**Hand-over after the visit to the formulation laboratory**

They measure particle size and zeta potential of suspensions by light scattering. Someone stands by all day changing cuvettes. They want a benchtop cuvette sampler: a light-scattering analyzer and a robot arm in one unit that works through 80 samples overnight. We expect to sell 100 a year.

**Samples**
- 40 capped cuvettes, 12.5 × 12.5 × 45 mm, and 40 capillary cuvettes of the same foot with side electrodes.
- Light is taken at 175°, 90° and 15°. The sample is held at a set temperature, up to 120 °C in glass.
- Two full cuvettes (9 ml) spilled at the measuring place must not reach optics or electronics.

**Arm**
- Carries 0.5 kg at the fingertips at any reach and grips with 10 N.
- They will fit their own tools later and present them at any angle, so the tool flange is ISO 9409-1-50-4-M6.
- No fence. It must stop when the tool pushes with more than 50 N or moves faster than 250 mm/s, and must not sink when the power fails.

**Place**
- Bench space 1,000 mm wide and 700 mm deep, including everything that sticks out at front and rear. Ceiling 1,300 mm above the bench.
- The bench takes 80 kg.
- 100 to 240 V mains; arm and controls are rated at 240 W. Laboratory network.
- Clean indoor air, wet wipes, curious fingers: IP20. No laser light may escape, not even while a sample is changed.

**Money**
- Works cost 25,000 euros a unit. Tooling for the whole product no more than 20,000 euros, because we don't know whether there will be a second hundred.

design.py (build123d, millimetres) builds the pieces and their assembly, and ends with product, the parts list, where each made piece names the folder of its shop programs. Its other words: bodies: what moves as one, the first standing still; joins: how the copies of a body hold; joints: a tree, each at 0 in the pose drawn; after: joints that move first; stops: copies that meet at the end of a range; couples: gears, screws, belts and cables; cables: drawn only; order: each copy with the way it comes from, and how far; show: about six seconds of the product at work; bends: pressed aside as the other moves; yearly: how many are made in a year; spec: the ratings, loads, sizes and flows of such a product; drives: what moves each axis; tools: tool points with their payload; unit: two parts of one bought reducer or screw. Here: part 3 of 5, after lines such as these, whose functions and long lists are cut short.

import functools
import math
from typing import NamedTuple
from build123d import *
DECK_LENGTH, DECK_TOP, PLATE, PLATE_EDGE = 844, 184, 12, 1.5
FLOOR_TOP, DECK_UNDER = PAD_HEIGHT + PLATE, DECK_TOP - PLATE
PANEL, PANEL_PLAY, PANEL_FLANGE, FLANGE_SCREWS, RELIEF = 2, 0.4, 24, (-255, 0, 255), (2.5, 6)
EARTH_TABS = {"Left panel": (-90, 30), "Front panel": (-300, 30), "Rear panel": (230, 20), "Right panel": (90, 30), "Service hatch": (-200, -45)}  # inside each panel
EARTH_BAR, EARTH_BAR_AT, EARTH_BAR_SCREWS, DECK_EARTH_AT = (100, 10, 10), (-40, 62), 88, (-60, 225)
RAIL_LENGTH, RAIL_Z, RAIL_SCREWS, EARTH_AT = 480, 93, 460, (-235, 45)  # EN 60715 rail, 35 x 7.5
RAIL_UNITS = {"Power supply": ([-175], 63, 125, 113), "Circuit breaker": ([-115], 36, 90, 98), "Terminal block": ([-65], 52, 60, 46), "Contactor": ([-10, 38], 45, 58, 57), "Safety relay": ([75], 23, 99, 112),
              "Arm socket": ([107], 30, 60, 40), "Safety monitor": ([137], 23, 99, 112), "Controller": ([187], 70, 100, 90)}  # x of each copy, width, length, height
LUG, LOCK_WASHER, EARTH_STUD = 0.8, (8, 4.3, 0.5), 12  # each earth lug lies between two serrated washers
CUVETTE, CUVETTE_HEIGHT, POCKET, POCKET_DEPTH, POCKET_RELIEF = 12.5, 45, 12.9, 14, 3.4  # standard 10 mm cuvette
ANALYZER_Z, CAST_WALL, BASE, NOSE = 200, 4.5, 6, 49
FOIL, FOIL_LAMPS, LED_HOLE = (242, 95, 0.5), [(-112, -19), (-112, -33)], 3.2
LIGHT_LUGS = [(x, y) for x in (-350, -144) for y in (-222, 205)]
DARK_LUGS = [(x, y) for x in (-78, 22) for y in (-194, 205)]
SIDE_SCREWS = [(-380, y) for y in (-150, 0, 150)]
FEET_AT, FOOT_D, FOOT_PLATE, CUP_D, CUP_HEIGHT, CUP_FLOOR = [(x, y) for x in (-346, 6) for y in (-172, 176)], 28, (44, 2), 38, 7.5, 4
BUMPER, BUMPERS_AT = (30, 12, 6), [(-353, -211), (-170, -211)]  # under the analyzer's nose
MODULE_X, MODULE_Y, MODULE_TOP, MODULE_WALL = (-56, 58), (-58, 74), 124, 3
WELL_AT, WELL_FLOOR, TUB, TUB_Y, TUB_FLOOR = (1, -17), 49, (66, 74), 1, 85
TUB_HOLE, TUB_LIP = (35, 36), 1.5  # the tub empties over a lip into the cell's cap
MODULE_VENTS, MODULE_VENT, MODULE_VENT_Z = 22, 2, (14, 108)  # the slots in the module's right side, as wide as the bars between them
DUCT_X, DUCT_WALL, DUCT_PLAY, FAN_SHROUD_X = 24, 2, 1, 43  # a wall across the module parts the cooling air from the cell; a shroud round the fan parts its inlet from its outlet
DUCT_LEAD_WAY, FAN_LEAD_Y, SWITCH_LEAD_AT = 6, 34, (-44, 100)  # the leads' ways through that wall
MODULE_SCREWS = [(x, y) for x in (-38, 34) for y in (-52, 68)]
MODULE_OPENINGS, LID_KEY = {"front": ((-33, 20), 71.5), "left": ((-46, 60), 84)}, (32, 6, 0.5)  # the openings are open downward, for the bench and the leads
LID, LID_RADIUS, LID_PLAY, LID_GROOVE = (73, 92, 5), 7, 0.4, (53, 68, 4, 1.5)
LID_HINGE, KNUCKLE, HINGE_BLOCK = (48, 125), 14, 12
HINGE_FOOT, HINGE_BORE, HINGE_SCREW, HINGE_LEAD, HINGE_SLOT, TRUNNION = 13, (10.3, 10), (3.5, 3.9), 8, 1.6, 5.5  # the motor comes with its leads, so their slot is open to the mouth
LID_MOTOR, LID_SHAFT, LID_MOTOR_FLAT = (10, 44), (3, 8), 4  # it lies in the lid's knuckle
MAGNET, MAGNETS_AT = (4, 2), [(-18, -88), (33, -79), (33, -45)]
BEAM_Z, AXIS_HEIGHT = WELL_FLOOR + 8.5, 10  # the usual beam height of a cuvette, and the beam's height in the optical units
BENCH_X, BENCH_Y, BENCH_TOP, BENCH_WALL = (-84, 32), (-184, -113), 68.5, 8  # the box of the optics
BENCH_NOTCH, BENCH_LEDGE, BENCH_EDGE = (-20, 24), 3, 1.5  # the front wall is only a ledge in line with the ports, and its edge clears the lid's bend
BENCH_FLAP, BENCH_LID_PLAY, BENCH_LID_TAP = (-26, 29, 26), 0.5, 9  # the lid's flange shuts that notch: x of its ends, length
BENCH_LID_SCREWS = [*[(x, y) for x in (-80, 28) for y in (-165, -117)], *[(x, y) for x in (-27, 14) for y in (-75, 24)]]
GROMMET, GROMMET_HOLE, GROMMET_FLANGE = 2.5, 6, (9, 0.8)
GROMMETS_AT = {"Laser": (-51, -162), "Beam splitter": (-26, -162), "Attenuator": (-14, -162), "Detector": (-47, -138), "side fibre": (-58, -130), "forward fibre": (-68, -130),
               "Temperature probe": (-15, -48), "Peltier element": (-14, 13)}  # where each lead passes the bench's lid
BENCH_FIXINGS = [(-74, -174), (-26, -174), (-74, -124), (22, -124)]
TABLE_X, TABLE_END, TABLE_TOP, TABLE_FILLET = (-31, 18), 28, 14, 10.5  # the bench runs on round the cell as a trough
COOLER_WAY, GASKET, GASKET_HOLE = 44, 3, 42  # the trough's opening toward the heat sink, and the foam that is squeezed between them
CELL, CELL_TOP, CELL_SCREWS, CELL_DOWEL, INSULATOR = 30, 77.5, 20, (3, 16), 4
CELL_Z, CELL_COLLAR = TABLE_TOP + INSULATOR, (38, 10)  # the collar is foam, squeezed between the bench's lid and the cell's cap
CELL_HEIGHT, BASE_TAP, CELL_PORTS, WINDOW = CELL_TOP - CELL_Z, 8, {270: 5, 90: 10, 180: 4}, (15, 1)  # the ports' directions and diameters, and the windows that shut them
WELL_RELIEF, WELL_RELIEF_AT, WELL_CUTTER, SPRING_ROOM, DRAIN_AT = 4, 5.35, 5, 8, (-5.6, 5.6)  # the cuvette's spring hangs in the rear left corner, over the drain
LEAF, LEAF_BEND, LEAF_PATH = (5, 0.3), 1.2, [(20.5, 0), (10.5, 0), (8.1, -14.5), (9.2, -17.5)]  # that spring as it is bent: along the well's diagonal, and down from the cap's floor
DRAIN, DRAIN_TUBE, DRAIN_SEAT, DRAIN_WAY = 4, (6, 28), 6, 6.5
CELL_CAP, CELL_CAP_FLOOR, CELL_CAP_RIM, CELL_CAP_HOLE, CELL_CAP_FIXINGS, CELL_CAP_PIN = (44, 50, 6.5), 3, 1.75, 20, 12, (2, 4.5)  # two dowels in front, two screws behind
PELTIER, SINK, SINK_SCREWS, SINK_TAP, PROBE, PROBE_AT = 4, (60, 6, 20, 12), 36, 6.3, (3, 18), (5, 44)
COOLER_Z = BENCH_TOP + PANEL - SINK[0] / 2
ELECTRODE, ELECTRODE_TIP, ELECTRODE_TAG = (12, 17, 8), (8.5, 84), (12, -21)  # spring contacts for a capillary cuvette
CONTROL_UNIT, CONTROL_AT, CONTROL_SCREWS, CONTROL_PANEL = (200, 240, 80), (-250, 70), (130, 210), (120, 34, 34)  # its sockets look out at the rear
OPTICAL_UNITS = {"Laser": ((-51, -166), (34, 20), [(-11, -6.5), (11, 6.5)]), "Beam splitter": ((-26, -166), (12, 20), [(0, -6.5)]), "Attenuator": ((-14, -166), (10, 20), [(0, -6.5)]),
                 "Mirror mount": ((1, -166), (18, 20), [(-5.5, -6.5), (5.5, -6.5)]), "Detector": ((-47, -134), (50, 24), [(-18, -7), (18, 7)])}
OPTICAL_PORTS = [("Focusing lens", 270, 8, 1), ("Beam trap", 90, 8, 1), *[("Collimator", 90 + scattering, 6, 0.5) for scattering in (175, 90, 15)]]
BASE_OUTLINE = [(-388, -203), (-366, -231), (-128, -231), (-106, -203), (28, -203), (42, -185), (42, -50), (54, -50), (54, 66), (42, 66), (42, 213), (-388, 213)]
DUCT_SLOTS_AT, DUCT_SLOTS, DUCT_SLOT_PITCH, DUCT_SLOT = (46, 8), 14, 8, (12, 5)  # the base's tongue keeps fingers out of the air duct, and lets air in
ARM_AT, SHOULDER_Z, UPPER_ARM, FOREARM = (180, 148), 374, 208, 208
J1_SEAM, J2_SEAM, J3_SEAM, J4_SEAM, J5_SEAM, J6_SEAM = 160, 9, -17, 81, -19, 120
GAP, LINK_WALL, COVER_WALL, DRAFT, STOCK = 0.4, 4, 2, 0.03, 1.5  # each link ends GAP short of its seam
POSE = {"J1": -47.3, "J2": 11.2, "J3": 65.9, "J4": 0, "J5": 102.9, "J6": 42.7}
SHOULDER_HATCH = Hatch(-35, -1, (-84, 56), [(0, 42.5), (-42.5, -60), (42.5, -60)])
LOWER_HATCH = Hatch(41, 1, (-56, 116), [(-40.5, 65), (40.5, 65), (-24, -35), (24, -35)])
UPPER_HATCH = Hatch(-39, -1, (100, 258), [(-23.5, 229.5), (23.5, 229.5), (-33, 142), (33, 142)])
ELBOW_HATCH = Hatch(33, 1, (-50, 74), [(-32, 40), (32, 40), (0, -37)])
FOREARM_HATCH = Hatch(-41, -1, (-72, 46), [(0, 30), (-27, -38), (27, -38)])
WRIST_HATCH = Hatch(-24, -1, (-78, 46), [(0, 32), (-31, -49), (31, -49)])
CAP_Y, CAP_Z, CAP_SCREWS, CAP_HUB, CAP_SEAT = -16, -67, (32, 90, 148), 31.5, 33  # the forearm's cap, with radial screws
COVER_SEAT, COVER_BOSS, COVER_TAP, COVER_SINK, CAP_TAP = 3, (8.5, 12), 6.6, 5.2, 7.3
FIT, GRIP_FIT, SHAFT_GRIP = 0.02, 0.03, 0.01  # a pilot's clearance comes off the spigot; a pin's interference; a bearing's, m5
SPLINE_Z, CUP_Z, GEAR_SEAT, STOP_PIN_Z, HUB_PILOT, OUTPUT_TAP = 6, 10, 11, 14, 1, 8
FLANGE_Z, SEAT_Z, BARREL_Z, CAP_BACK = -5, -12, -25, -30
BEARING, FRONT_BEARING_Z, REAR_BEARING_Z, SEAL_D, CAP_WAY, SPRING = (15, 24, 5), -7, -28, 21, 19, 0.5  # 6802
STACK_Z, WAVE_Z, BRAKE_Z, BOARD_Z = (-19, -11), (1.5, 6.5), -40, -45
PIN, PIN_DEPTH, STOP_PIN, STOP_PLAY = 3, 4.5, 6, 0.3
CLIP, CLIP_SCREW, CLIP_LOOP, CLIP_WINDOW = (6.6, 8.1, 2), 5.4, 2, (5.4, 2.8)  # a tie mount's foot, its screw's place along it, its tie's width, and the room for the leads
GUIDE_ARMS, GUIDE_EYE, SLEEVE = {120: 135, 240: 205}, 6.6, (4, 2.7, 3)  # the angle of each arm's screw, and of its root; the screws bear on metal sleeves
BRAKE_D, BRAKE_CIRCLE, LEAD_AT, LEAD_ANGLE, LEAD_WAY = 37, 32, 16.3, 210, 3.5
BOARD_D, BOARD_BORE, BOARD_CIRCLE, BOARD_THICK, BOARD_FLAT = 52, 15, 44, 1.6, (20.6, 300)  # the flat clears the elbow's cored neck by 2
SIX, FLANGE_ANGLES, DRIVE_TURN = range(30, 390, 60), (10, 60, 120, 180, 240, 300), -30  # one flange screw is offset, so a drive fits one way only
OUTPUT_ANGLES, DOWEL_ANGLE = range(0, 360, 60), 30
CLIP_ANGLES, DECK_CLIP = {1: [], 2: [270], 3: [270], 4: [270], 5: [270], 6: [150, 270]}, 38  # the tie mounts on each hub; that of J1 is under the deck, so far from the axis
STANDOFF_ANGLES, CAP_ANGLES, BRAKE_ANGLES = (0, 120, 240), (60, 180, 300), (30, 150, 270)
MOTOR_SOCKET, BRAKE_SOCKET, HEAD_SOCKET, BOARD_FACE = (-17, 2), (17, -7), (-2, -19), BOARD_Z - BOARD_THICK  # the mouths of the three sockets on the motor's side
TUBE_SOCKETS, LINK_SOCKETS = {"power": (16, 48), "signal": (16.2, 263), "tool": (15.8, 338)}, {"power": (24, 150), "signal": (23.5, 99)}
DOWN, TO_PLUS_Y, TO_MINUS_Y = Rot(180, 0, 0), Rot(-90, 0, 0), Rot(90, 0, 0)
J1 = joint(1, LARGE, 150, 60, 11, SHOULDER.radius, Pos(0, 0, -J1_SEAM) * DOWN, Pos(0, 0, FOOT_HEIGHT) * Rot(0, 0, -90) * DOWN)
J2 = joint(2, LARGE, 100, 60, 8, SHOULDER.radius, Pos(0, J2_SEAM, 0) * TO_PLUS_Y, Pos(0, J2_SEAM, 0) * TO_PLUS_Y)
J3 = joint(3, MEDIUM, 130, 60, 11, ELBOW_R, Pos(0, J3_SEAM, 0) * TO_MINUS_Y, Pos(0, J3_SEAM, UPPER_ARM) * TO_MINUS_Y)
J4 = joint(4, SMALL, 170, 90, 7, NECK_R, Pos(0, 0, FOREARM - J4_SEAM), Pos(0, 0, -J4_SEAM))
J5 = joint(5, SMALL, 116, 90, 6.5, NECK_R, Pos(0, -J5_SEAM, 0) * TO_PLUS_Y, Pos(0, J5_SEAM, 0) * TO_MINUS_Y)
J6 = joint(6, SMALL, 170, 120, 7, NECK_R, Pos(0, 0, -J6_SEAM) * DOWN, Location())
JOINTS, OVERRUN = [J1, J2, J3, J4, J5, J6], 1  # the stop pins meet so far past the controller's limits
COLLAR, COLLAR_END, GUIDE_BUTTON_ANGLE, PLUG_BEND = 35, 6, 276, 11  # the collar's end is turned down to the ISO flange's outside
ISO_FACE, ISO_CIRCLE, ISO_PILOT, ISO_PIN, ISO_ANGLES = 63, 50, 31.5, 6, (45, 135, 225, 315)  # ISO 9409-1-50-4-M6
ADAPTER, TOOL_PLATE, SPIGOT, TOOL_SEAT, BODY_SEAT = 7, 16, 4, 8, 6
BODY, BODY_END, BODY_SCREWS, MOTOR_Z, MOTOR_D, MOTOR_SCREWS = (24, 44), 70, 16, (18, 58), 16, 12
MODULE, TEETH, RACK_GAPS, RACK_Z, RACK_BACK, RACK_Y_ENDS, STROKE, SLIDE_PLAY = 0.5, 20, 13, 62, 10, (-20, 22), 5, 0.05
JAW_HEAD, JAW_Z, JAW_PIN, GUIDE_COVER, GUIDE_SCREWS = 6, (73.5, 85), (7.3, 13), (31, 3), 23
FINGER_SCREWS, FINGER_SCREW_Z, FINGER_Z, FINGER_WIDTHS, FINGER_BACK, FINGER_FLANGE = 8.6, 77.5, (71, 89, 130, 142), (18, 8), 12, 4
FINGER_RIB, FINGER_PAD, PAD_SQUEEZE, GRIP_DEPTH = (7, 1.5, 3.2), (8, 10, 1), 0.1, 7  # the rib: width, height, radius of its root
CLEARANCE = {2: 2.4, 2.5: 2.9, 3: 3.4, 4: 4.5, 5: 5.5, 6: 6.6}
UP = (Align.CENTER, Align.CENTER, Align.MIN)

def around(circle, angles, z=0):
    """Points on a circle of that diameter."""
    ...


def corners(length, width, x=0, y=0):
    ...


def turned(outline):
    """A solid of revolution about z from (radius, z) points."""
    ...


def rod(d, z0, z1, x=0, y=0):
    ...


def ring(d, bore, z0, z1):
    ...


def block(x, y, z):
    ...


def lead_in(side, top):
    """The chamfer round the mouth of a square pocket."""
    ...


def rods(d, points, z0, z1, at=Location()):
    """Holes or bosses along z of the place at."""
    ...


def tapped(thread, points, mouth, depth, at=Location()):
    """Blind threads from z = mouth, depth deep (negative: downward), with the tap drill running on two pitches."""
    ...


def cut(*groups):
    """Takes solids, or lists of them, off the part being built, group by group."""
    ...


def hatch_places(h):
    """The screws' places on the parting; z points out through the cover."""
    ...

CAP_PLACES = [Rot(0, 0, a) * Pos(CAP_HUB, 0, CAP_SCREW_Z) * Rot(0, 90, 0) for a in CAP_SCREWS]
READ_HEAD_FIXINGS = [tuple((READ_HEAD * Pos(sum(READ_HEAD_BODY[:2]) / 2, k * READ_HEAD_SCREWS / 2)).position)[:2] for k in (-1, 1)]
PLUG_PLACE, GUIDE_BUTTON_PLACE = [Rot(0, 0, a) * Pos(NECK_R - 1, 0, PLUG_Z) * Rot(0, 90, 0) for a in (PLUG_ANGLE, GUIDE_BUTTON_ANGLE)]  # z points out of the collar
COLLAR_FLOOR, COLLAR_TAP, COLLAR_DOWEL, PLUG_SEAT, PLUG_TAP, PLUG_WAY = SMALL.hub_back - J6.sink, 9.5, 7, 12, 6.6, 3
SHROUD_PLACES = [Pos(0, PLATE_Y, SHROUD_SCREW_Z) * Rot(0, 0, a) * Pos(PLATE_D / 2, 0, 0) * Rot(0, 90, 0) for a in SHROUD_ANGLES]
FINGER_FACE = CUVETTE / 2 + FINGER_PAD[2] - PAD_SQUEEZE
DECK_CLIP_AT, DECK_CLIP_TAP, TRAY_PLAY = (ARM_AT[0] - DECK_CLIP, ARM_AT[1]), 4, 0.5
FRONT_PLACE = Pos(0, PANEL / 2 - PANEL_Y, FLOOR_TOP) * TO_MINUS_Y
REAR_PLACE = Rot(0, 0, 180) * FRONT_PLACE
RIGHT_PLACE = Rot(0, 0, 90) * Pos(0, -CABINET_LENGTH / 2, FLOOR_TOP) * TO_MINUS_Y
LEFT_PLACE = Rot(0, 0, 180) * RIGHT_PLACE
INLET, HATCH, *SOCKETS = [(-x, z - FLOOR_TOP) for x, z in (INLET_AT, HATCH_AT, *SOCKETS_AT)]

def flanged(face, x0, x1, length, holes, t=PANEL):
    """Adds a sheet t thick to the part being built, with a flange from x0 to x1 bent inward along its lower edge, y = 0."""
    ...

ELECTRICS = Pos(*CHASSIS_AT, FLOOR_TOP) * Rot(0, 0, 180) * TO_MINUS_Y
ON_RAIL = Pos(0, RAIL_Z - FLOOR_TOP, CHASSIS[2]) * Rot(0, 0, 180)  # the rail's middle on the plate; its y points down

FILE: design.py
def make_key_foil():
    with BuildPart() as part:
        with BuildSketch():
            RectangleRounded(*FOIL[:2], 3)
            with Locations(*FOIL_LAMPS):
                Circle(LED_HOLE / 2, mode=Mode.SUBTRACT)
        extrude(amount=FOIL[2])
    return part.part


CELL_HOLES, CELL_DOWELS = [[(i * CELL_SCREWS / 2, i * k * CELL_SCREWS / 2) for i in (-1, 1)] for k in (1, -1)]
CELL_FIXINGS, CELL_PINS = [[(WELL_AT[0] + x, WELL_AT[1] + y) for x, y in points] for points in (CELL_HOLES, CELL_DOWELS)]
DRAIN_HOLE = (WELL_AT[0] + DRAIN_AT[0], WELL_AT[1] + DRAIN_AT[1])
BASE_SCREWS = LIGHT_LUGS + DARK_LUGS + BENCH_FIXINGS + CELL_FIXINGS + corners(*CONTROL_SCREWS, *CONTROL_AT)


def base_face():
    with BuildSketch() as plan:
        Polygon(*BASE_OUTLINE, align=None)
        fillet(plan.vertices(), 4)
        with Locations(DUCT_SLOTS_AT), GridLocations(0, DUCT_SLOT_PITCH, 1, DUCT_SLOTS):
            SlotOverall(*DUCT_SLOT, mode=Mode.SUBTRACT)
    return plan.sketch


def make_analyzer_base():
    with BuildPart() as part:
        extrude(base_face(), BASE)
        cut(rods(5, BASE_SCREWS, 0, BASE), rods(CLEARANCE[3], MODULE_SCREWS, 0, BASE), rods(4, SIDE_SCREWS, 0, BASE), rods(6, FEET_AT, 0, BASE), rods(DRAIN_WAY, [DRAIN_HOLE], 0, BASE))
    return part.part


LID_PLACE = Pos(WELL_AT[0], *LID_HINGE)
ALONG_X = Rot(0, 90, 0)
LEDGE, LID_HALF = MODULE_TOP - LID[2], LID[0] / 2 - HINGE_BLOCK - 0.3
# A hinge block's origin lies on the hinge, in its inner face; its x points outward.
HINGE_PLACES = [LID_PLACE * Rot(0, 0, angle) * Pos(LID[0] / 2 - HINGE_BLOCK, 0, 0) for angle in (180, 0)]


def lid_plan(margin=0):
    """The lid seen from above, from its tip back to its hinge, with a margin at the tip and the sides."""
    with BuildSketch() as plan:
        Rectangle(LID[0] + 2 * margin, LID[1] + margin, align=(Align.CENTER, Align.MAX))
        fillet(plan.vertices().group_by(Axis.Y)[0], LID_RADIUS + margin)
    return plan.sketch


def hinge_trough(margin, top):
    x, y = LID[0] / 2 + margin, KNUCKLE / 2 + margin
    return LID_PLACE * block((-x, x), (-y, y), (LID_PLAY - margin - HINGE_FOOT, top - LID_HINGE[1]))


def round_cooler(x, margin, bottom=None):
    """The heat sink's outline seen along x, with a margin; with a bottom, it is open down to there."""
    half = SINK[0] / 2 + margin
    return block(x, (WELL_AT[1] - half, WELL_AT[1] + half), (COOLER_Z - half if bottom is None else bottom, COOLER_Z + half))


def make_cell_module():
    (x0, x1), (y0, y1), wall = MODULE_X, MODULE_Y, MODULE_WALL
    middle, over_hinge = ((x0 + x1) / 2, (y0 + y1) / 2), Pos(WELL_AT[0], LID_HINGE[0], LEDGE)
    with BuildPart() as part:
        with BuildSketch(Plane.XY.offset(1)), Locations(middle):
            RectangleRounded(x1 - x0, y1 - y0, 12)
        extrude(amount=MODULE_TOP - 1)
        chamfer(part.edges().group_by(Axis.Z)[-1], 1)
        with BuildSketch(Plane.XY.offset(1)), Locations(middle):
            RectangleRounded(x1 - x0 - 2 * wall, y1 - y0 - 2 * wall, 12 - wall)
        extrude(amount=MODULE_TOP - 1 - wall, mode=Mode.SUBTRACT)
        add(rods(8, MODULE_SCREWS, BASE, BASE + 14))
        # the air duct's wall and the fan's shroud, both open downward for the heat sink
        duct, fan_end = (DUCT_X, DUCT_X + DUCT_WALL), WELL_AT[0] + CELL / 2 + PELTIER + sum(SINK[2:])
        add([block(duct, (y0 + 1, y1 - 1), (BASE, MODULE_TOP - 1)), round_cooler((FAN_SHROUD_X, x1 - wall + 0.5), DUCT_PLAY + DUCT_WALL)])
        cut(round_cooler((DUCT_X, fan_end + DUCT_PLAY), DUCT_PLAY, BASE), round_cooler((fan_end, x1 - wall), DUCT_PLAY))
        cut(block(duct, (FAN_LEAD_Y - DUCT_LEAD_WAY / 2, FAN_LEAD_Y + DUCT_LEAD_WAY / 2), (BASE, BASE + DUCT_LEAD_WAY)), Pos(0, *SWITCH_LEAD_AT) * ALONG_X * rod(DUCT_LEAD_WAY, *duct))
        # the lid's recess and the hinge's trough
        extrude(over_hinge * Pos(0, 0, -wall) * lid_plan(6), LID[2] + 1)
        add(hinge_trough(LID_PLAY + wall, MODULE_TOP - 1))
        # the tub round the well
        with BuildSketch(Plane.XY.offset(TUB_FLOOR)), Locations((WELL_AT[0], TUB_Y)):
            RectangleRounded(TUB[0] + 2 * wall, TUB[1] + 2 * wall, 8 + wall)
        extrude(amount=MODULE_TOP - TUB_FLOOR - 1)
        with BuildSketch(Plane.XY.offset(TUB_FLOOR + wall)), Locations((WELL_AT[0], TUB_Y)):
            RectangleRounded(*TUB, 8)
        extrude(amount=MODULE_TOP, mode=Mode.SUBTRACT)
        extrude(over_hinge * lid_plan(LID_PLAY), LID[2], mode=Mode.SUBTRACT)
        with BuildSketch(Plane.XY.offset(TUB_FLOOR)), Locations(WELL_AT):
            RectangleRounded(*[side + 2 * TUB_LIP for side in TUB_HOLE], 2 + TUB_LIP)
        extrude(amount=-TUB_LIP)
        with BuildSketch(Plane.XY.offset(TUB_FLOOR - TUB_LIP)), Locations(WELL_AT):
            RectangleRounded(*TUB_HOLE, 2)
        extrude(amount=TUB_LIP + wall, mode=Mode.SUBTRACT)
        trough = (-HINGE_FOOT - wall, -HINGE_FOOT)
        cut(hinge_trough(LID_PLAY, MODULE_TOP), [at * rod(3.2, *trough, *HINGE_SCREW) for at in HINGE_PLACES], HINGE_PLACES[0] * block((HINGE_LEAD - 2.5, HINGE_LEAD + 2.5), (-1.5, 1.5), trough))
        # the dished key in the front rim
        with BuildSketch(Plane.XY.offset(MODULE_TOP)), Locations((WELL_AT[0], (y0 + LID_HINGE[0] - LID[1]) / 2)):
            SlotOverall(*LID_KEY[:2])
        extrude(amount=-LID_KEY[2], mode=Mode.SUBTRACT)
        # the openings, the base plate's rebate, the cooling slots and the screws' pilot holes
        (front, front_top), (left, left_top) = MODULE_OPENINGS.values()
        cut(block(front, (y0, y0 + wall), (0, front_top)), block((x0, x0 + wall), left, (0, left_top)), block((x0, BASE_OUTLINE[-2][0] + 1), MODULE_Y, (0, BASE)))
        with Locations((x1 - wall, middle[1], MODULE_VENT_Z[0])), GridLocations(0, 2 * MODULE_VENT, 1, MODULE_VENTS):
            Box(wall, MODULE_VENT, MODULE_VENT_Z[1] - MODULE_VENT_Z[0], align=(Align.MIN, Align.CENTER, Align.MIN), mode=Mode.SUBTRACT)
        cut(rods(2.3, MODULE_SCREWS, BASE, BASE + 12))
    return part.part


LID_UNDER, LID_MOTOR_X = LEDGE - LID_HINGE[1], HINGE_BLOCK - LID[0] / 2 - HINGE_BORE[1]  # the lid's underside and the motor's tail, from the hinge's middle
LID_SHAFT_X = LID_MOTOR_X + LID_MOTOR[1]


def lid_shaft_end(play=0):
    """The flatted end of the lid motor's shaft."""
    d, x = LID_SHAFT[0] + 2 * play, (LID_SHAFT_X, LID_SHAFT_X + LID_SHAFT[1] + 5 * play)
    return ALONG_X * rod(d, *x) - block(x, (-d, d), (d / 2 - 0.5, d))


def make_lid():
    """Drawn shut, about its hinge. Its knuckle turns on the motor's case at one end, and on a trunnion at the other."""
    r, (width, length, groove, depth) = KNUCKLE / 2, LID_GROOVE
    with BuildPart() as part:
        extrude(Pos(0, 0, LID_UNDER) * lid_plan(), LID[2])
        cut([block((i * LID_HALF, i * LID[0]), (-r - 0.5, 0), (-r, r)) for i in (-1, 1)])
        add([ALONG_X * rod(KNUCKLE, -LID_HALF, LID_HALF), ALONG_X * rod(LID_MOTOR[0], LID_HALF, LID_HALF + TRUNNION)])
        with BuildSketch(Plane.XY.offset(LID_UNDER)), Locations((0, TUB_Y - LID_HINGE[0])):
            RectangleRounded(width, length, 3 + groove)
            RectangleRounded(width - 2 * groove, length - 2 * groove, 3, mode=Mode.SUBTRACT)
        extrude(amount=depth, mode=Mode.SUBTRACT)
        cut(ALONG_X * rod(HINGE_BORE[0], -LID_HALF, LID_SHAFT_X + 0.5), lid_shaft_end(0.05), rods(MAGNET[0] + 0.3, MAGNETS_AT, LID_UNDER, LID_UNDER + MAGNET[1] + 0.2))
    return part.part


def motor_flat(play=0):
    """What the flat on the motor's tail takes off a round, in a hinge block's frame."""
    return block((HINGE_BORE[1] - LID_MOTOR_FLAT - play, HINGE_BORE[1]), (-KNUCKLE, KNUCKLE), (LID_MOTOR[0] / 2 - 1 - play, KNUCKLE))


def make_hinge_block():
    with BuildPart() as part:
        add([ALONG_X * rod(KNUCKLE, 0, HINGE_BLOCK), block((0, HINGE_BLOCK), (-KNUCKLE / 2, KNUCKLE / 2), (-HINGE_FOOT, 0))])
        cut(ALONG_X * rod(HINGE_BORE[0], 0, HINGE_BORE[1]) - motor_flat(-0.1), block((0, HINGE_BORE[1]), (-HINGE_SLOT / 2, HINGE_SLOT / 2), (-HINGE_FOOT, 0)), rod(2.3, -HINGE_FOOT, 0, *HINGE_SCREW))
    return part.part


BENCH_FLOOR = BEAM_Z - AXIS_HEIGHT

UNIT_SCREWS, UNIT_TAP, UNIT_SEAT = [(x + u, y + v) for (x, y), _, screws in OPTICAL_UNITS.values() for u, v in screws], 6, 11


def aimed(angle, reach):
    """A place at the beam's height, so far from the cell's middle; z points away from the cell."""
    return Pos(*WELL_AT, BEAM_Z) * Rot(0, 0, angle) * Pos(reach, 0, 0) * ALONG_X


def port_place(angle):
    """Where a line from the cell leaves the bench's wall."""
    c, s = math.cos(math.radians(angle)), math.sin(math.radians(angle))
    return aimed(angle, (TABLE_X[0] - WELL_AT[0]) / c if abs(c) > abs(s) else ((TABLE_END if s > 0 else BENCH_Y[1] - BENCH_WALL) - WELL_AT[1]) / s)


def bench_plan():
    with BuildSketch() as plan:
        for x, y in ((BENCH_X, BENCH_Y), (TABLE_X, (BENCH_Y[1], TABLE_END))):
            with Locations((x[0], y[0])):
                Rectangle(x[1] - x[0], y[1] - y[0], align=Align.MIN)
        inside = plan.vertices().filter_by(lambda v: abs(v.Y - BENCH_Y[1]) < 0.1 and BENCH_X[0] < v.X < BENCH_X[1])
        fillet(inside, TABLE_FILLET)
    return plan.sketch


def bench_pockets():
    """The pocket of the optics, the notch through which the ports are drilled, the trough of beam and cell, and its opening toward the heat sink: x, y, corner radius, floor."""
    box = [(low + BENCH_WALL, high - BENCH_WALL) for low, high in (BENCH_X, BENCH_Y)]
    notch = (BENCH_NOTCH, (BENCH_Y[0] - 2 * BENCH_WALL, BENCH_Y[0] + 3 * BENCH_WALL), 7, BENCH_FLOOR + BENCH_LEDGE)
    trough = ((TABLE_X[0] + BENCH_WALL, TABLE_X[1] - BENCH_WALL), (BENCH_Y[1], TABLE_END - BENCH_WALL), TABLE_FILLET, TABLE_TOP)
    opening = ((TABLE_X[1] - BENCH_WALL - TABLE_FILLET - 1, TABLE_X[1] + TABLE_FILLET + 1), (WELL_AT[1] - COOLER_WAY / 2, WELL_AT[1] + COOLER_WAY / 2), TABLE_FILLET, TABLE_TOP)
    return [(*box, 7, BENCH_FLOOR), notch, trough, opening]


def make_optical_bench():
    """One piece carries the optics, the cell and all that looks at it, so that the machine aligns them. With its lid it is the laser's shut housing."""
    with BuildPart() as part:
        extrude(Pos(0, 0, BASE) * bench_plan(), BENCH_TOP - BASE)
        chamfer(part.edges().group_by(Axis.Z)[-1].sort_by(Axis.Y)[0], BENCH_EDGE)
        for x, y, radius, floor in bench_pockets():
            with BuildSketch(Plane.XY.offset(floor)), Locations((sum(x) / 2, sum(y) / 2)):
                RectangleRounded(x[1] - x[0], y[1] - y[0], radius)
            extrude(amount=BENCH_TOP, mode=Mode.SUBTRACT)
        cut(tapped(4, BENCH_FIXINGS, BASE, BASE_TAP), tapped(3, UNIT_SCREWS, BENCH_FLOOR, -UNIT_TAP), rods(5, CELL_FIXINGS, BASE, TABLE_TOP), rods(CELL_DOWEL[0] - GRIP_FIT, CELL_PINS, BASE, TABLE_TOP))
        cut([port_place(angle) * rod(d, -BENCH_WALL - 2, 1) for _, angle, d, _ in OPTICAL_PORTS])
        cut(tapped(3, BENCH_LID_SCREWS, BENCH_TOP, -BENCH_LID_TAP), rods(DRAIN_WAY, [DRAIN_HOLE], BASE, TABLE_TOP))
    return part.part


BENCH_LID_PLACE = Pos(0, BENCH_Y[0] - PANEL, BENCH_TOP)


def bench_lid_face():
    """The bench's plan, with a notch for the cell; y = 0 is the outer face of the flange."""
    plan, side = bench_plan(), CELL + 2 * BENCH_LID_PLAY
    with BuildSketch() as face:
        add(plan)
        with Locations((WELL_AT[0] - side / 2, WELL_AT[1])):
            Rectangle(2 * side, side, align=(Align.MIN, Align.CENTER), mode=Mode.SUBTRACT)
        for d, points in ((CLEARANCE[3], BENCH_LID_SCREWS), (GROMMET_HOLE, GROMMETS_AT.values())):
            with Locations(*points):
                Circle(d / 2, mode=Mode.SUBTRACT)
    return Pos(0, PANEL - BENCH_Y[0]) * face.sketch


def make_bench_lid():
    face = bench_lid_face()
    with BuildPart() as part:
        flanged(face, *BENCH_FLAP, [])
    return part.part


def foam_frame(side, hole, thick):
    with BuildPart() as part:
        with BuildSketch():
            Rectangle(side, side)
            Rectangle(hole, hole, mode=Mode.SUBTRACT)
        extrude(amount=thick)
    return part.part


def make_sink_gasket():
    """Silicone foam, drawn free: the heat sink squeezes it from 3 to 2."""
    return foam_frame(SINK[0], GASKET_HOLE, GASKET)


def make_cell_collar():
    """Silicone foam, which bears the cell's 120 C, drawn free: the cell's cap squeezes it from 10 to 7."""
    return foam_frame(CELL_COLLAR[0], CELL, CELL_COLLAR[1])


# Holes in the sides of the cell block; z points out of it.
CELL_PORT_PLACES = [Rot(0, 0, angle) * Pos(CELL / 2, 0, BEAM_Z - CELL_Z) * ALONG_X for angle in CELL_PORTS]
SINK_PLACES = [Pos(CELL / 2, 0, COOLER_Z - CELL_Z + k * SINK_SCREWS / 2) * ALONG_X for k in (-1, 1)]
PROBE_PLACE = Pos(PROBE_AT[0], -CELL / 2, PROBE_AT[1] - CELL_Z) * TO_MINUS_Y


# The well's right and front walls are its datum: against them the cuvette stands square and in the middle of the block. All the play lies at the other two.
WELL_MIDDLE = ((CUVETTE - POCKET) / 2, (POCKET - CUVETTE) / 2)
WELL_RELIEFS = [(x, y) for x, y in corners(2 * WELL_RELIEF_AT, 2 * WELL_RELIEF_AT, *WELL_MIDDLE) if x > 0 or y < 0]
CELL_CAP_PINS, CELL_CAP_SCREWS = [[(i * CELL_CAP_FIXINGS, k * CELL_CAP_FIXINGS) for i in (-1, 1)] for k in (-1, 1)]
ELECTRODE_TAGS = [(i * ELECTRODE_TAG[0], ELECTRODE_TAG[1]) for i in (-1, 1)]


def make_cell_block():
    top, floor, half = CELL_HEIGHT, WELL_FLOOR - CELL_Z, POCKET / 2
    with BuildPart() as part:
        Box(CELL, CELL, top, align=UP)
        cut(Pos(*WELL_MIDDLE) * block((-half, half), (-half, half), (floor, top)), rods(WELL_RELIEF, WELL_RELIEFS, floor, top), rod(SPRING_ROOM, floor, top, *DRAIN_AT), Pos(*WELL_MIDDLE) * lead_in(POCKET, top))
        cut(tapped(4, CELL_HOLES, 0, BASE_TAP + 0.5), rods(CELL_DOWEL[0] + 0.1, CELL_DOWELS, 0, BASE_TAP), [at * rod(d, POCKET / 4 - CELL / 2, 0) for at, d in zip(CELL_PORT_PLACES, CELL_PORTS.values())])
        cut([tapped(3, [(0, 0)], 0, -SINK_TAP, at)[0] for at in SINK_PLACES], PROBE_PLACE * rod(PROBE[0] + 0.1, -PROBE[1], 0))
        cut(rod(DRAIN, 0, floor, *DRAIN_AT), rod(DRAIN_TUBE[0] + 0.1, 0, DRAIN_SEAT, *DRAIN_AT))
        cut(tapped(2.5, CELL_CAP_SCREWS, top, -COVER_TAP), rods(CELL_CAP_PIN[0] - FIT, CELL_CAP_PINS, top - CELL_CAP_PIN[1] - 0.5, top))
    return part.part


def make_cell_insulator():
    with BuildPart() as part:
        Box(CELL, CELL, INSULATOR, align=UP)
        cut(rods(5, CELL_HOLES, 0, INSULATOR), rods(CELL_DOWEL[0] + 0.4, CELL_DOWELS, 0, INSULATOR), rods(DRAIN_WAY, [DRAIN_AT], 0, INSULATOR))
    return part.part


def make_cell_cap():
    """A pan on the cell block: it carries the electrodes' contacts, and leads what is spilled in the tub into the well."""
    (width, length, height), floor = CELL_CAP, CELL_CAP_FLOOR
    with BuildPart() as part:
        with BuildSketch():
            RectangleRounded(width, length, 3 + CELL_CAP_RIM)
            RectangleRounded(CELL_CAP_HOLE, CELL_CAP_HOLE, 3, mode=Mode.SUBTRACT)
        extrude(amount=height)
        with BuildSketch(Plane.XY.offset(floor)):
            RectangleRounded(width - 2 * CELL_CAP_RIM, length - 2 * CELL_CAP_RIM, 3)
        extrude(amount=height, mode=Mode.SUBTRACT)
        cut(rods(CLEARANCE[2.5], CELL_CAP_SCREWS, 0, floor), rods(CELL_CAP_PIN[0] + 0.1, CELL_CAP_PINS, 0, floor), rods(2, ELECTRODE_TAGS, 0, floor))
    return part.part


LEAF_EYE, LEAF_HOLE = math.hypot(*CELL_CAP_SCREWS[0]), 2.7


def make_cuvette_spring():
    """Drawn free, along x. It presses on the cuvette's rear left edge, clear of the faces that the beam passes: 0.85 of deflection gives 1.8 N."""
    width, thick = LEAF
    with BuildPart() as part:
        with BuildLine(Plane.XZ.shift_origin((0, 0, thick / 2))):
            FilletPolyline(*LEAF_PATH, radius=LEAF_BEND + thick / 2)
        with BuildSketch(Plane.YZ.offset(LEAF_PATH[0][0])):
            Rectangle(width, thick, align=(Align.CENTER, Align.MIN))
        sweep()
        cut(rod(LEAF_HOLE, 0, thick, LEAF_EYE))
    return part.part


def cased(length, width, height, holes=()):
    """A bought unit in a plain case, with M4 threads in its underside."""
    with BuildPart() as part:
        Box(length, width, height, align=UP)
        cut(*rods(4, holes, 0, 9))
    return part.part


def control_unit():
    """Its panel holds the mains inlet, the switch and the network socket."""
    (width, depth, height), rear = CONTROL_PANEL, CONTROL_UNIT[1] / 2 + CONTROL_PANEL[1]
    with BuildPart() as part:
        add([cased(*CONTROL_UNIT, corners(*CONTROL_SCREWS)), block((-width / 2, width / 2), (rear - depth, rear), (0, height))])
        cut([block((x - w / 2, x + w / 2), (rear - d, rear), ((height - h) / 2, (height + h) / 2)) for x, w, h, d in ((-38, 24, 16, 15), (-8, 12, 18, 1), (30, 12, 10, 12))])
    return part.part


def optical_unit(name):
    _, size, screws = OPTICAL_UNITS[name]
    with BuildPart() as part:
        Box(*size, 2 * AXIS_HEIGHT, align=UP)
        cut(rods(CLEARANCE[3], screws, 0, UNIT_SEAT), rods(6, screws, UNIT_SEAT, 2 * AXIS_HEIGHT))
        if name != "Detector":
            cut(Pos(0, 0, AXIS_HEIGHT) * ALONG_X * rod(4, 0 if name == "Laser" else -size[0], 0 if name == "Mirror mount" else size[0]))
        if name == "Mirror mount":
            cut(Pos(0, 0, AXIS_HEIGHT) * TO_PLUS_Y * rod(4, 0, size[1]))
    return part.part


def barrel(d, through=False):
    """A threaded barrel with a knurled head, by which it is screwed to its focus."""
    end = 10 if through else 4
    return turned([(d / 4, -BENCH_WALL), (d / 2, -BENCH_WALL), (d / 2, 1.5), (d / 2 + 0.5, 1.5), (d / 2 + 0.5, 10), *[(0, 10), (0, end)] * (not through), (d / 4, end)])


def grommet():
    """It sits in a sheet that lies on z = 0."""
    bore, neck, (flange, lip) = GROMMET / 2, GROMMET_HOLE / 2, GROMMET_FLANGE
    return turned([(bore, -lip), (flange / 2, -lip), (flange / 2, 0), (neck, 0), (neck, PANEL), (flange / 2, PANEL), (flange / 2, PANEL + lip), (bore, PANEL + lip)])


def bumper():
    with BuildPart() as part:
        with BuildSketch(Plane.XY.reverse()):
            RectangleRounded(*BUMPER[:2], 4)
        extrude(amount=BUMPER[2], taper=20)
    return part.part


def analyzer_foot():
    drop, top = DECK_TOP + CUP_FLOOR - ANALYZER_Z, -FOOT_PLATE[1]
    return turned([(0, drop), (FOOT_D / 2, drop), (FOOT_D / 2, top), (3, top), (3, BASE), (0, BASE)])


def heat_sink():
    """Fins along z, with a fan on their tips that blows toward +x; its two screws are reached through the fan."""
    (side, base, fins, fan), screws = SINK, [(k * SINK_SCREWS / 2, 0) for k in (-1, 1)]
    half = side / 2
    with BuildPart() as part:
        add(block((0, fins + fan), (-half, half), (-half, half)))
        cut([block((base, fins), (y, y + 4), (-half, half)) for y in range(-26, 26, 6)], ALONG_X * ring(side - 4, 26, fins, fins + fan))
        cut(rods(CLEARANCE[3], screws, 0, base, ALONG_X), rods(8, screws, base, fins, ALONG_X))
    return part.part


def lid_motor():
    with BuildPart() as part:
        add(ALONG_X * rod(LID_MOTOR[0], LID_MOTOR_X, LID_SHAFT_X))
        cut(LID_PLACE.inverse() * HINGE_PLACES[0] * motor_flat(), ALONG_X * rod(LID_SHAFT[0] + 0.04, LID_SHAFT_X - 6, LID_SHAFT_X))
    return part.part


def lid_motor_shaft():
    return lid_shaft_end() + ALONG_X * rod(LID_SHAFT[0], LID_SHAFT_X - 6, LID_SHAFT_X)


def electrode_contacts():
    """Two leaves on one frame, which sits on the cell block's dowels. Drawn free: a capillary cuvette's plates push each tip back 0.8. Their tags reach down through the cell's cap."""
    (inner, outer, width), (tip, level), floor, hole = ELECTRODE, ELECTRODE_TIP, CELL_TOP + CELL_CAP_FLOOR, CELL_CAP_HOLE / 2
    path = [(outer - 2, floor + 1.9), (outer - 2, level + 7), (inner + 1, level + 7), (tip, level), (tip + 0.8, level - 1.2)]
    leaf = Solid.extrude(Face(Wire.make_polygon([(x, -width / 2, z) for x, z in path + [(x + dx, z + dz) for (x, z), (dx, dz) in zip(path, ((-0.2, 0), (-0.2, -0.2), (0.1, -0.2), (0.25, 0), (0.2, 0.1)))][::-1]])), (0, width, 0))
    with BuildPart() as part:
        add(block((-outer, outer), (ELECTRODE_TAG[1] - 1.5, width / 2), (floor, floor + 2)))
        cut(block((-hole, hole), (-hole, width), (floor, floor + 2)), rods(CELL_CAP_PIN[0] + 0.05, CELL_CAP_PINS, floor, floor + 2))
        add([leaf, leaf.mirror(Plane.YZ), *rods(1.5, ELECTRODE_TAGS, CELL_TOP - 0.5, floor)])
    return part.part


# ================================================================ standard parts
STANDARD = {**{f"Screw M{size}": f"ISO4762 M{size}" for size in ("2x5", "2x12", "2.5x10", "3x10", "3x16", "4x10", "4x12", "4x16", "4x25", "6x16", "6x20")},
            **{f"Button screw M{size}": f"ISO7380 M{size}" for size in ("3x10", "4x6", "4x8", "6x12", "6x30")},
            **{f"Countersunk screw M{size}": f"ISO10642 M{size}" for size in ("2x5", "2x8", "2.5x8", "4x12")},
            **{f"Pin {size}": f"ISO2338 {size}" for size in ("2x6", "2x10", "3x8", "3x16", "6x20", "8x20")},
            "Cover screw": "ISO4762 M2.5x8", "Finger screw": "ISO4762 M2.5x10", "Board screw": "ISO7045 M2.5x10", "Shroud screw": "ISO7380 M2.5x6", "Earth screw": "ISO7045 M4x8", "Tie rod": "ROD M6x176", "Tie nut": "ISO4032 M6",
            "Earth stud": f"STUD M4x{EARTH_STUD}", "Earth nut": "ISO4032 M4", "Cell cap screw": "ISO4762 M2.5x8",
            "Inlet nut": "ISO10511 M3", "Clinch nut": "CLINCH M4", "Lid magnet": "MAGNET 4x2", "Heat sink screw": "ISO4762 M3x16", "Spring washer": "DIN137 M3", "Panel washer": "ISO7089 M6",
            "Tapping screw": "TAPPING 2.9x16", "Hinge screw": "TAPPING 2.9x9.5", "Bearing outer ring": "BEARING 6802", "Bearing inner ring": "BEARING 6802", "Rubber foot": "FOOT 30x2", "Status LED": "LED 3"}
PANEL_WASHER, SPRING_WASHER = (12, 6.4, 1.6), (7, 3.2, 0.5)
HEADS = {2: (3.8, 1.5), 2.5: (4.5, 2), 3: (5.5, 2.5), 4: (7, 3), 6: (10, 5)}  # ISO 4762: head diameter, key


def screw(standard, d, length):
    head, key = HEADS.get(d, (5.5, 2))
    shank = [(0, -length), (0.38 * d, -length), (d / 2, 0.12 * d - length)]
    if standard == "ISO4762":
        top, crown = d, [(d / 2, 0), (head / 2, 0), (head / 2, 0.9 * d), (0.45 * head, d)]
    elif standard == "ISO10642":
        top, crown = 0, [(d / 2, -0.62 * d), (1.12 * d, 0)]
    else:
        r, top = {"ISO7380": (5.25 if d == 6 else 0.95 * d, 0.55 * d), "ISO7045": (d, 0.84 * d), "TAPPING": (2.75, 2.4)}[standard]
        crown = [(d / 2, 0), (r, 0), (r, 0.15 * top), (0.88 * r, 0.45 * top), (0.42 * r, top)]
    with BuildPart() as part:
        add(turned(shank + crown + [(0, top)]))
        with BuildSketch(Plane.XY.offset(top)):
            RegularPolygon(key / 2 if standard == "ISO4762" else 0.31 * d, 6, major_radius=False)
        extrude(amount=-0.45 * d, mode=Mode.SUBTRACT)
    return part.part


def dowel(d, length):
    return turned([(0, 0), (0.4 * d, 0), (d / 2, 0.1 * d), (d / 2, length - 0.1 * d), (0.4 * d, length), (0, length)])


def nut(d, flats, height):
    with BuildPart() as part:
        with BuildSketch():
            RegularPolygon(flats / 2, 6, major_radius=False)
            Circle(d / 2, mode=Mode.SUBTRACT)
        extrude(amount=height)
    return part.part


def standard(piece):
    norm, size = STANDARD[piece].split()
    d, length = map(float, size.lstrip("M").split("x"))
    return dowel(d, length) if norm == "ISO2338" else rod(d, -length, 0) if norm == "ROD" else screw(norm, d, length)


def bearing_ring(inner):
    return ring(17.9, BEARING[0], 0, BEARING[2]) if inner else ring(BEARING[1], 18.4, 0, BEARING[2])


def status_led():
    return turned([(0, -4), (0.25, -4), (0.25, 0), (1.9, 0), (1.9, 1), (1.5, 1), (1.5, 3.7), (1.1, 4.7), (0, 5.15)])


# ================================================================ where each copy sits
COPIES, JOINS, WORLD = {}, [], Location()
LINK_FRAMES = {"cabinet": Pos(*ARM_AT, DECK_TOP), "shoulder": Pos(*ARM_AT, SHOULDER_Z) * Rot(0, 0, POSE["J1"] - 90)}
LINK_FRAMES["upper arm"] = LINK_FRAMES["shoulder"] * Rot(0, POSE["J2"], 0)
LINK_FRAMES["elbow"] = LINK_FRAMES["upper arm"] * Pos(0, 0, UPPER_ARM) * Rot(0, POSE["J3"], 0)
LINK_FRAMES["forearm"] = LINK_FRAMES["elbow"] * Rot(0, 0, POSE["J4"]) * Pos(0, 0, FOREARM)
LINK_FRAMES["wrist"] = LINK_FRAMES["forearm"] * Rot(0, POSE["J5"], 0) * DOWN
LINK_FRAMES["hand"] = LINK_FRAMES["wrist"] * DOWN * Pos(0, 0, J6_SEAM) * Rot(0, 0, POSE["J6"])
CHAIN, TOOL, ANALYZER = list(LINK_FRAMES), LINK_FRAMES["hand"] * Pos(0, 0, COLLAR), Pos(0, 0, ANALYZER_Z)
RAIL = ELECTRICS * ON_RAIL
CARRIERS = {J1.number: "shoulder", J2.number: "shoulder", J3.number: "elbow", J4.number: "elbow", J5.number: "wrist", J6.number: "wrist"}


def fit(piece, body, *at):
    """Records copies of a piece on a body, and gives their names."""
    known = COPIES.setdefault(piece, [])
    known += [(body, place) for place in at]
    return [f"{piece}-{n + 1}" for n in range(len(known) - len(at), len(known))]


def places(piece):
    return [place for _, place in COPIES[piece]]


def join(how, names, *hosts):
    JOINS.extend([name, host, how] for name in names for host in hosts)
    return names


def point(at, *xyz):
    return [round(v, 3) for v in (at * Pos(*xyz)).position]


def way(at):
    return [round(v, 6) for v in at.z_axis.direction]


def put(names, at=WORLD, travel=40):
    """A step of the assembly: the copies come down the z axis of at."""
    return {"put": names, "from": way(at), "travel": travel}


def group(name, steps, at=WORLD, travel=80):
    return [{"group": name, "steps": steps}, put(["@" + name], at, travel)]


def pattern(at, points, z, turn=WORLD):
    return [at * Pos(*p[:2], z) * turn for p in points]


def screwed(piece, body, at, travel=25):
    """Screws that go in side by side."""
    return put(fit(piece, body, *at), at[0], travel)


def sides(j):
    """The body that carries a joint's drive, and the one on its output."""
    carrier = CARRIERS[j.number]
    return carrier, next(body for body in CHAIN[j.number - 1:j.number + 1] if body != carrier)


def drive_frames(j):
    carrier, driven = sides(j)
    return LINK_FRAMES[carrier] * j.seat * Rot(0, 0, DRIVE_TURN), LINK_FRAMES[driven] * j.hub


def radial(angle, reach):
    """A place so far from the z axis, with its y pointing outward."""
    return Rot(0, 0, angle - 90) * Pos(0, reach, 0)


# The arm's two bundles of loose cores. Where they pass a joint, the drive rail's cores lie side by side on the guide and two by two in the tie mount:
# bundle, diameter, colour, place on the guide's tongue, place beside the tie mount's middle, height over its foot.
STRANDS = [("power", 1.4, "red", -2.1, -2, 0.7), ("power", 1.4, "black", -0.7, -0.6, 0.7), ("power", 1.4, "red", 0.7, -2, 2.1), ("power", 1.4, "black", 2.1, -0.6, 2.1), ("signal", 2.2, "blue", 0, 1.4, 1.1)]
BUNDLES = {"power": (3.4, "red"), "signal": (2.2, "blue")}


def drive(j):
    """Builds one cartridge on the bench and screws it into its link."""
    (fixed, driven), (front, output), spinning, s = sides(j), drive_frames(j), f"J{j.number} rotor", j.size
    rear = front * DOWN
    case, cap, shaft = fit(f"{s.name} housing", fixed, front), fit(f"{s.motor} end cap", fixed, front), fit("Rotor shaft", spinning, front)
    seats = [front * Pos(0, 0, z) for z in (FRONT_BEARING_Z, REAR_BEARING_Z)]
    outer, inner = fit("Bearing outer ring", fixed, *seats), join("press", fit("Bearing inner ring", spinning, *seats), *shaft)
    wave, hub = join("glue", fit(f"{s.name} wave generator", spinning, front), *shaft), fit(f"{s.name} output ring", driven, output)
    cup, rim = fit(f"{s.name} flexspline", driven, output), fit(f"{s.name} bearing ring", fixed, front)
    tube = join("glue", fit(f"{s.name} cable tube", driven, output), *hub)
    magnets, winding = join("glue", fit(f"{s.motor} rotor", spinning, front), *shaft), join("glue", fit(f"{s.motor} stator", fixed, front), *case)
    board = fit("Driver board", fixed, front * Pos(0, 0, BOARD_Z) * DOWN)
    board_screws = around(BOARD_CIRCLE, STANDOFF_ANGLES)
    reader = [{"put": board}, put(fit("Read head", fixed, front), front), screwed("Screw M2x5", fixed, pattern(front, READ_HEAD_FIXINGS, BOARD_FACE, DOWN))]
    steps = [{"put": case}, put(outer[:1] + inner[:1], rear), put(winding, rear),
             *group(spinning, [{"put": shaft}, put(fit("Tube seal", spinning, front), front), put(magnets, rear), put(outer[1:] + inner[1:], rear)], rear),
             put(join("press", fit("Shaft seal", fixed, front), *case), front), put(fit("Wave spring", fixed, front), rear), put(cap, rear),
             put(join("glue", fit("Winding sleeve", fixed, *pattern(front, around(2 * LEAD_AT, [LEAD_ANGLE]), CAP_BACK)), *cap), rear),
             screwed("Screw M2.5x10", fixed, pattern(front, around(s.cap_circle, CAP_ANGLES), CAP_BACK, DOWN))]
    steps += [put(fit("Brake", fixed, front) + fit("Brake disc", spinning, front), rear), screwed("Screw M2x12", fixed, pattern(front, around(BRAKE_CIRCLE, BRAKE_ANGLES), BRAKE_Z + 2, DOWN))]
    steps += [put(join("press", fit("Code disc", spinning, front), *shaft), rear), put(fit("Standoff", fixed, *pattern(front, around(BOARD_CIRCLE, STANDOFF_ANGLES), 0)), rear),
              put(fit(f"{s.name} circular spline", fixed, front) + rim + hub + cup + wave, front), screwed("Screw M3x16", fixed, pattern(front, around(s.gear_circle, SIX), GEAR_SEAT)),
              put(join("glue", fit(f"Pin {STOP_PIN}x{s.stop_pin}", fixed, *pattern(front, around(s.gear_circle, [-DRIVE_TURN]), STOP_PIN_Z)), *rim), front),
              put(join("press", fit("Pin 3x8", driven, *pattern(output, around(s.output_circle, [DOWEL_ANGLE]), s.length - PIN_DEPTH)), *hub), front),
              put(tube, front, 85), put(join("glue", fit("Output encoder ring", driven, output), *tube), rear), *group(f"J{j.number} board", reader, rear),
              put(fit("Cable guide", fixed, front), rear), screwed("Spacer sleeve", fixed, pattern(front, board_screws, BOARD_FACE, DOWN)),
              screwed("Board screw", fixed, pattern(front, board_screws, BOARD_FACE - SLEEVE[2], DOWN))]
    MOTORS[j.number] = {"by": winding + magnets, "between": wave + cup}
    return [*group(f"J{j.number} drive", steps, front), screwed(f"Screw M{s.flange_thread}x10", fixed, pattern(front, around(s.flange_circle, FLANGE_ANGLES), 0))]


def output_screws(j):
    body, hub = sides(j)[1], drive_frames(j)[1]
    return screwed(f"Screw M{j.size.output_thread}x10", body, pattern(hub, around(j.size.output_circle, OUTPUT_ANGLES), j.size.hub_back), 12)


def clip(body, at):
    return [put(fit("Cable clip", body, at), at, 12), screwed("Countersunk screw M2x5", body, [at * Pos(0, 0, CLIP[2])], 12)]


def hub_clips(j):
    """The tie mounts on the back of a hub. With the ties on the cable guide they hold the leads, so that these twist in the joint's tube alone."""
    body, back = sides(j)[1], drive_frames(j)[1] * Pos(0, 0, j.size.hub_back)
    return [step for angle in CLIP_ANGLES[j.number] for step in clip(body, back * radial(angle, j.size.output_circle / 2))]


def guide_ties(j):
    """The leads are tied to the cable guide once they are plugged in."""
    at = [drive_frames(j)[0] * Rot(0, 0, TUBE_SOCKETS[lead][1]) for lead in (["tool"] if j is J6 else BUNDLES)]
    return {"put": join("tie", fit("Cable tie", sides(j)[0], *at), f"Cable guide-{j.number}"), "in_place": "tied"}


def closed(piece, body, hatch):
    at = [LINK_FRAMES[body] * place * Pos(0, 0, COVER_SEAT) for place in hatch_places(hatch)]
    return [put(fit(piece, body, LINK_FRAMES[body]), at[0]), screwed("Cover screw", body, at)]


def link(piece, body):
    return fit(piece, body, LINK_FRAMES[body])


def gripper():
    back, turns = TOOL * DOWN, {"front jaw": TOOL, "rear jaw": TOOL * Rot(0, 0, 180)}
    spindle = fit("Gearmotor shaft", "pinion", TOOL)
    steps = [{"put": fit("Gripper body", "hand", TOOL)}, put(fit("Gearmotor", "hand", TOOL) + spindle, back, 70),
             screwed("Countersunk screw M2x8", "hand", pattern(TOOL, [(0, k * MOTOR_SCREWS / 2) for k in (-1, 1)], RACK_Z)), put(join("glue", fit("Pinion", "pinion", TOOL), *spindle), TOOL)]
    for body, at in turns.items():
        jaw = fit("Jaw", body, at)
        steps.append({"group": body, "steps": [{"put": jaw}, put(join("press", fit("Pin 2x6", body, at * Pos(*JAW_PIN, RACK_Z - 2)), *jaw), back)]})
    steps += [put(["@" + body for body in turns], TOOL), put(fit("Guide cover", "hand", TOOL), TOOL),
              screwed("Countersunk screw M2.5x8", "hand", pattern(TOOL, [(0, k * GUIDE_SCREWS / 2) for k in (-1, 1)], BODY_END + GUIDE_COVER[1])),
              put(fit("Tool plate", "hand", TOOL), back), screwed("Screw M3x16", "hand", pattern(TOOL, corners(BODY_SCREWS, BODY_SCREWS), BODY_SEAT, DOWN)),
              put(join("press", fit("Pin 6x12", "hand", TOOL * Pos(ISO_CIRCLE / 2, 0, 2 - COLLAR_DOWEL)), "Tool plate-1"), back)]
    steps = [*group("gripper", steps, TOOL), screwed("Screw M6x16", "hand", pattern(TOOL, around(ISO_CIRCLE, ISO_ANGLES), TOOL_SEAT))]
    for body, at in turns.items():
        finger = fit("Finger", body, at)
        pad = join("glue", fit("Finger pad", body, at * Pos(0, FINGER_FACE, FINGER_Z[3] - FINGER_PAD[1] / 2) * TO_MINUS_Y), *finger)
        steps += [*group(body + " finger", [{"put": finger}, put(pad, at * TO_MINUS_Y)], at * TO_PLUS_Y, 30),
                  screwed("Finger screw", body, [at * Pos(i * FINGER_SCREWS / 2, RACK_Y_ENDS[1] + FINGER_FLANGE, FINGER_SCREW_Z) * TO_PLUS_Y for i in (-1, 1)])]
    return steps + [put(fit("Shroud", "hand", TOOL), TOOL, 140)] + [screwed("Shroud screw", "hand", [TOOL * at * Pos(0, 0, COVER_WALL + 0.1)]) for at in SHROUD_PLACES]


def arm():
    front, plug, button = {j.number: drive_frames(j)[0] for j in JOINTS}, LINK_FRAMES["hand"] * PLUG_PLACE, LINK_FRAMES["hand"] * GUIDE_BUTTON_PLACE
    steps = [{"put": link("Shoulder", "shoulder")}, *drive(J1), *drive(J2), put(link("Arm foot", "cabinet"), front[1]), output_screws(J1),
             put(link("Upper arm", "upper arm"), front[2]), output_screws(J2),
             *group("elbow", [{"put": link("Elbow", "elbow")}, *drive(J3), *drive(J4)], front[3] * DOWN), output_screws(J3),
             put(link("Forearm", "forearm"), front[4]), output_screws(J4), *hub_clips(J4), put(link("Forearm cap", "forearm"), front[4], 100),
             *[screwed("Cover screw", "forearm", [LINK_FRAMES["forearm"] * at * Pos(0, 0, CAP_SEAT - CAP_HUB)]) for at in CAP_PLACES],
             *group("wrist", [{"put": link("Wrist", "wrist")}, *drive(J5), *drive(J6)], front[5] * DOWN), output_screws(J5)]
    steps += [put(link("Tool collar", "hand"), TOOL), output_screws(J6), put(fit("Tool socket", "hand", plug), plug), put(fit("Guide button", "hand", button), button)]
    steps += [step for j in (J2, J3, J5, J6) for step in hub_clips(j)] + [guide_ties(j) for j in JOINTS]
    steps += [put(join("glue", link("Rating plate", "shoulder"), "Shoulder-1"), LINK_FRAMES["shoulder"] * ALONG_X * DOWN)]
    steps += closed("Shoulder cover", "shoulder", SHOULDER_HATCH) + closed("Lower arm cover", "upper arm", LOWER_HATCH) + closed("Upper arm cover", "upper arm", UPPER_HATCH)
    steps += closed("Elbow cover", "elbow", ELBOW_HATCH) + closed("Forearm cover", "forearm", FOREARM_HATCH) + closed("Wrist cover", "wrist", WRIST_HATCH)
    return steps + gripper() + [put(join("snap", fit("Tool plug", "hand", plug), "Tool socket-1"), plug)]


def panel_device(name, at, legend=None):
    """An operator keyed in a panel and clamped by its ring nut, with its contact block snapped on behind."""
    plate, face = [put(fit(legend, "cabinet", at * Pos(0, 0, PANEL)), at)] if legend else [], at * Pos(0, 0, PANEL + 0.5 * bool(legend))
    head = fit(name, "cabinet", face)
    return plate + [put(head, at), screwed("Ring nut", "cabinet", [at * DOWN]), put(join("snap", fit(name + " block", "cabinet", face), *head), at * DOWN)]


PANEL_PLACES = {"Left panel": LEFT_PLACE, "Front panel": FRONT_PLACE, "Rear panel": REAR_PLACE, "Right panel": RIGHT_PLACE, "Service hatch": REAR_PLACE * Pos(*HATCH, PANEL)}

TAB_PLACES = {name: PANEL_PLACES[name] * Pos(*at) * DOWN for name, at in EARTH_TABS.items()}
DECK_LUG, PLATE_LUG = Pos(*DECK_EARTH_AT, DECK_UNDER - LOCK_WASHER[2]) * DOWN, RAIL * Pos(*EARTH_AT, LOCK_WASHER[2]) * Rot(0, 0, 180)
BASE_CLIP, OVER_LUG = Pos(*DECK_CLIP_AT, DECK_UNDER) * DOWN * Rot(0, 0, 90), Pos(0, 0, LUG + LOCK_WASHER[2])
ARM_PLUG_PLACE = RAIL * Pos(RAIL_UNITS["Arm socket"][0][0], 0, RAIL_UNITS["Arm socket"][3])


def panel(name):
    """A panel with its earth tab, which is welded on before coating."""
    sheet = fit(name, "cabinet", PANEL_PLACES[name])
    return [{"put": sheet}, put(join("weld", fit("Earth tab", "cabinet", TAB_PLACES[name]), *sheet), TAB_PLACES[name])]


def locked_lug(at):
    """The lower washer bites through the coating, and the upper one locks the screw or nut."""
    return [screwed(piece, "cabinet", [at * Pos(0, 0, z)]) for piece, z in (("Serrated washer", -LOCK_WASHER[2]), ("Earth lug", 0), ("Serrated washer", LUG))]
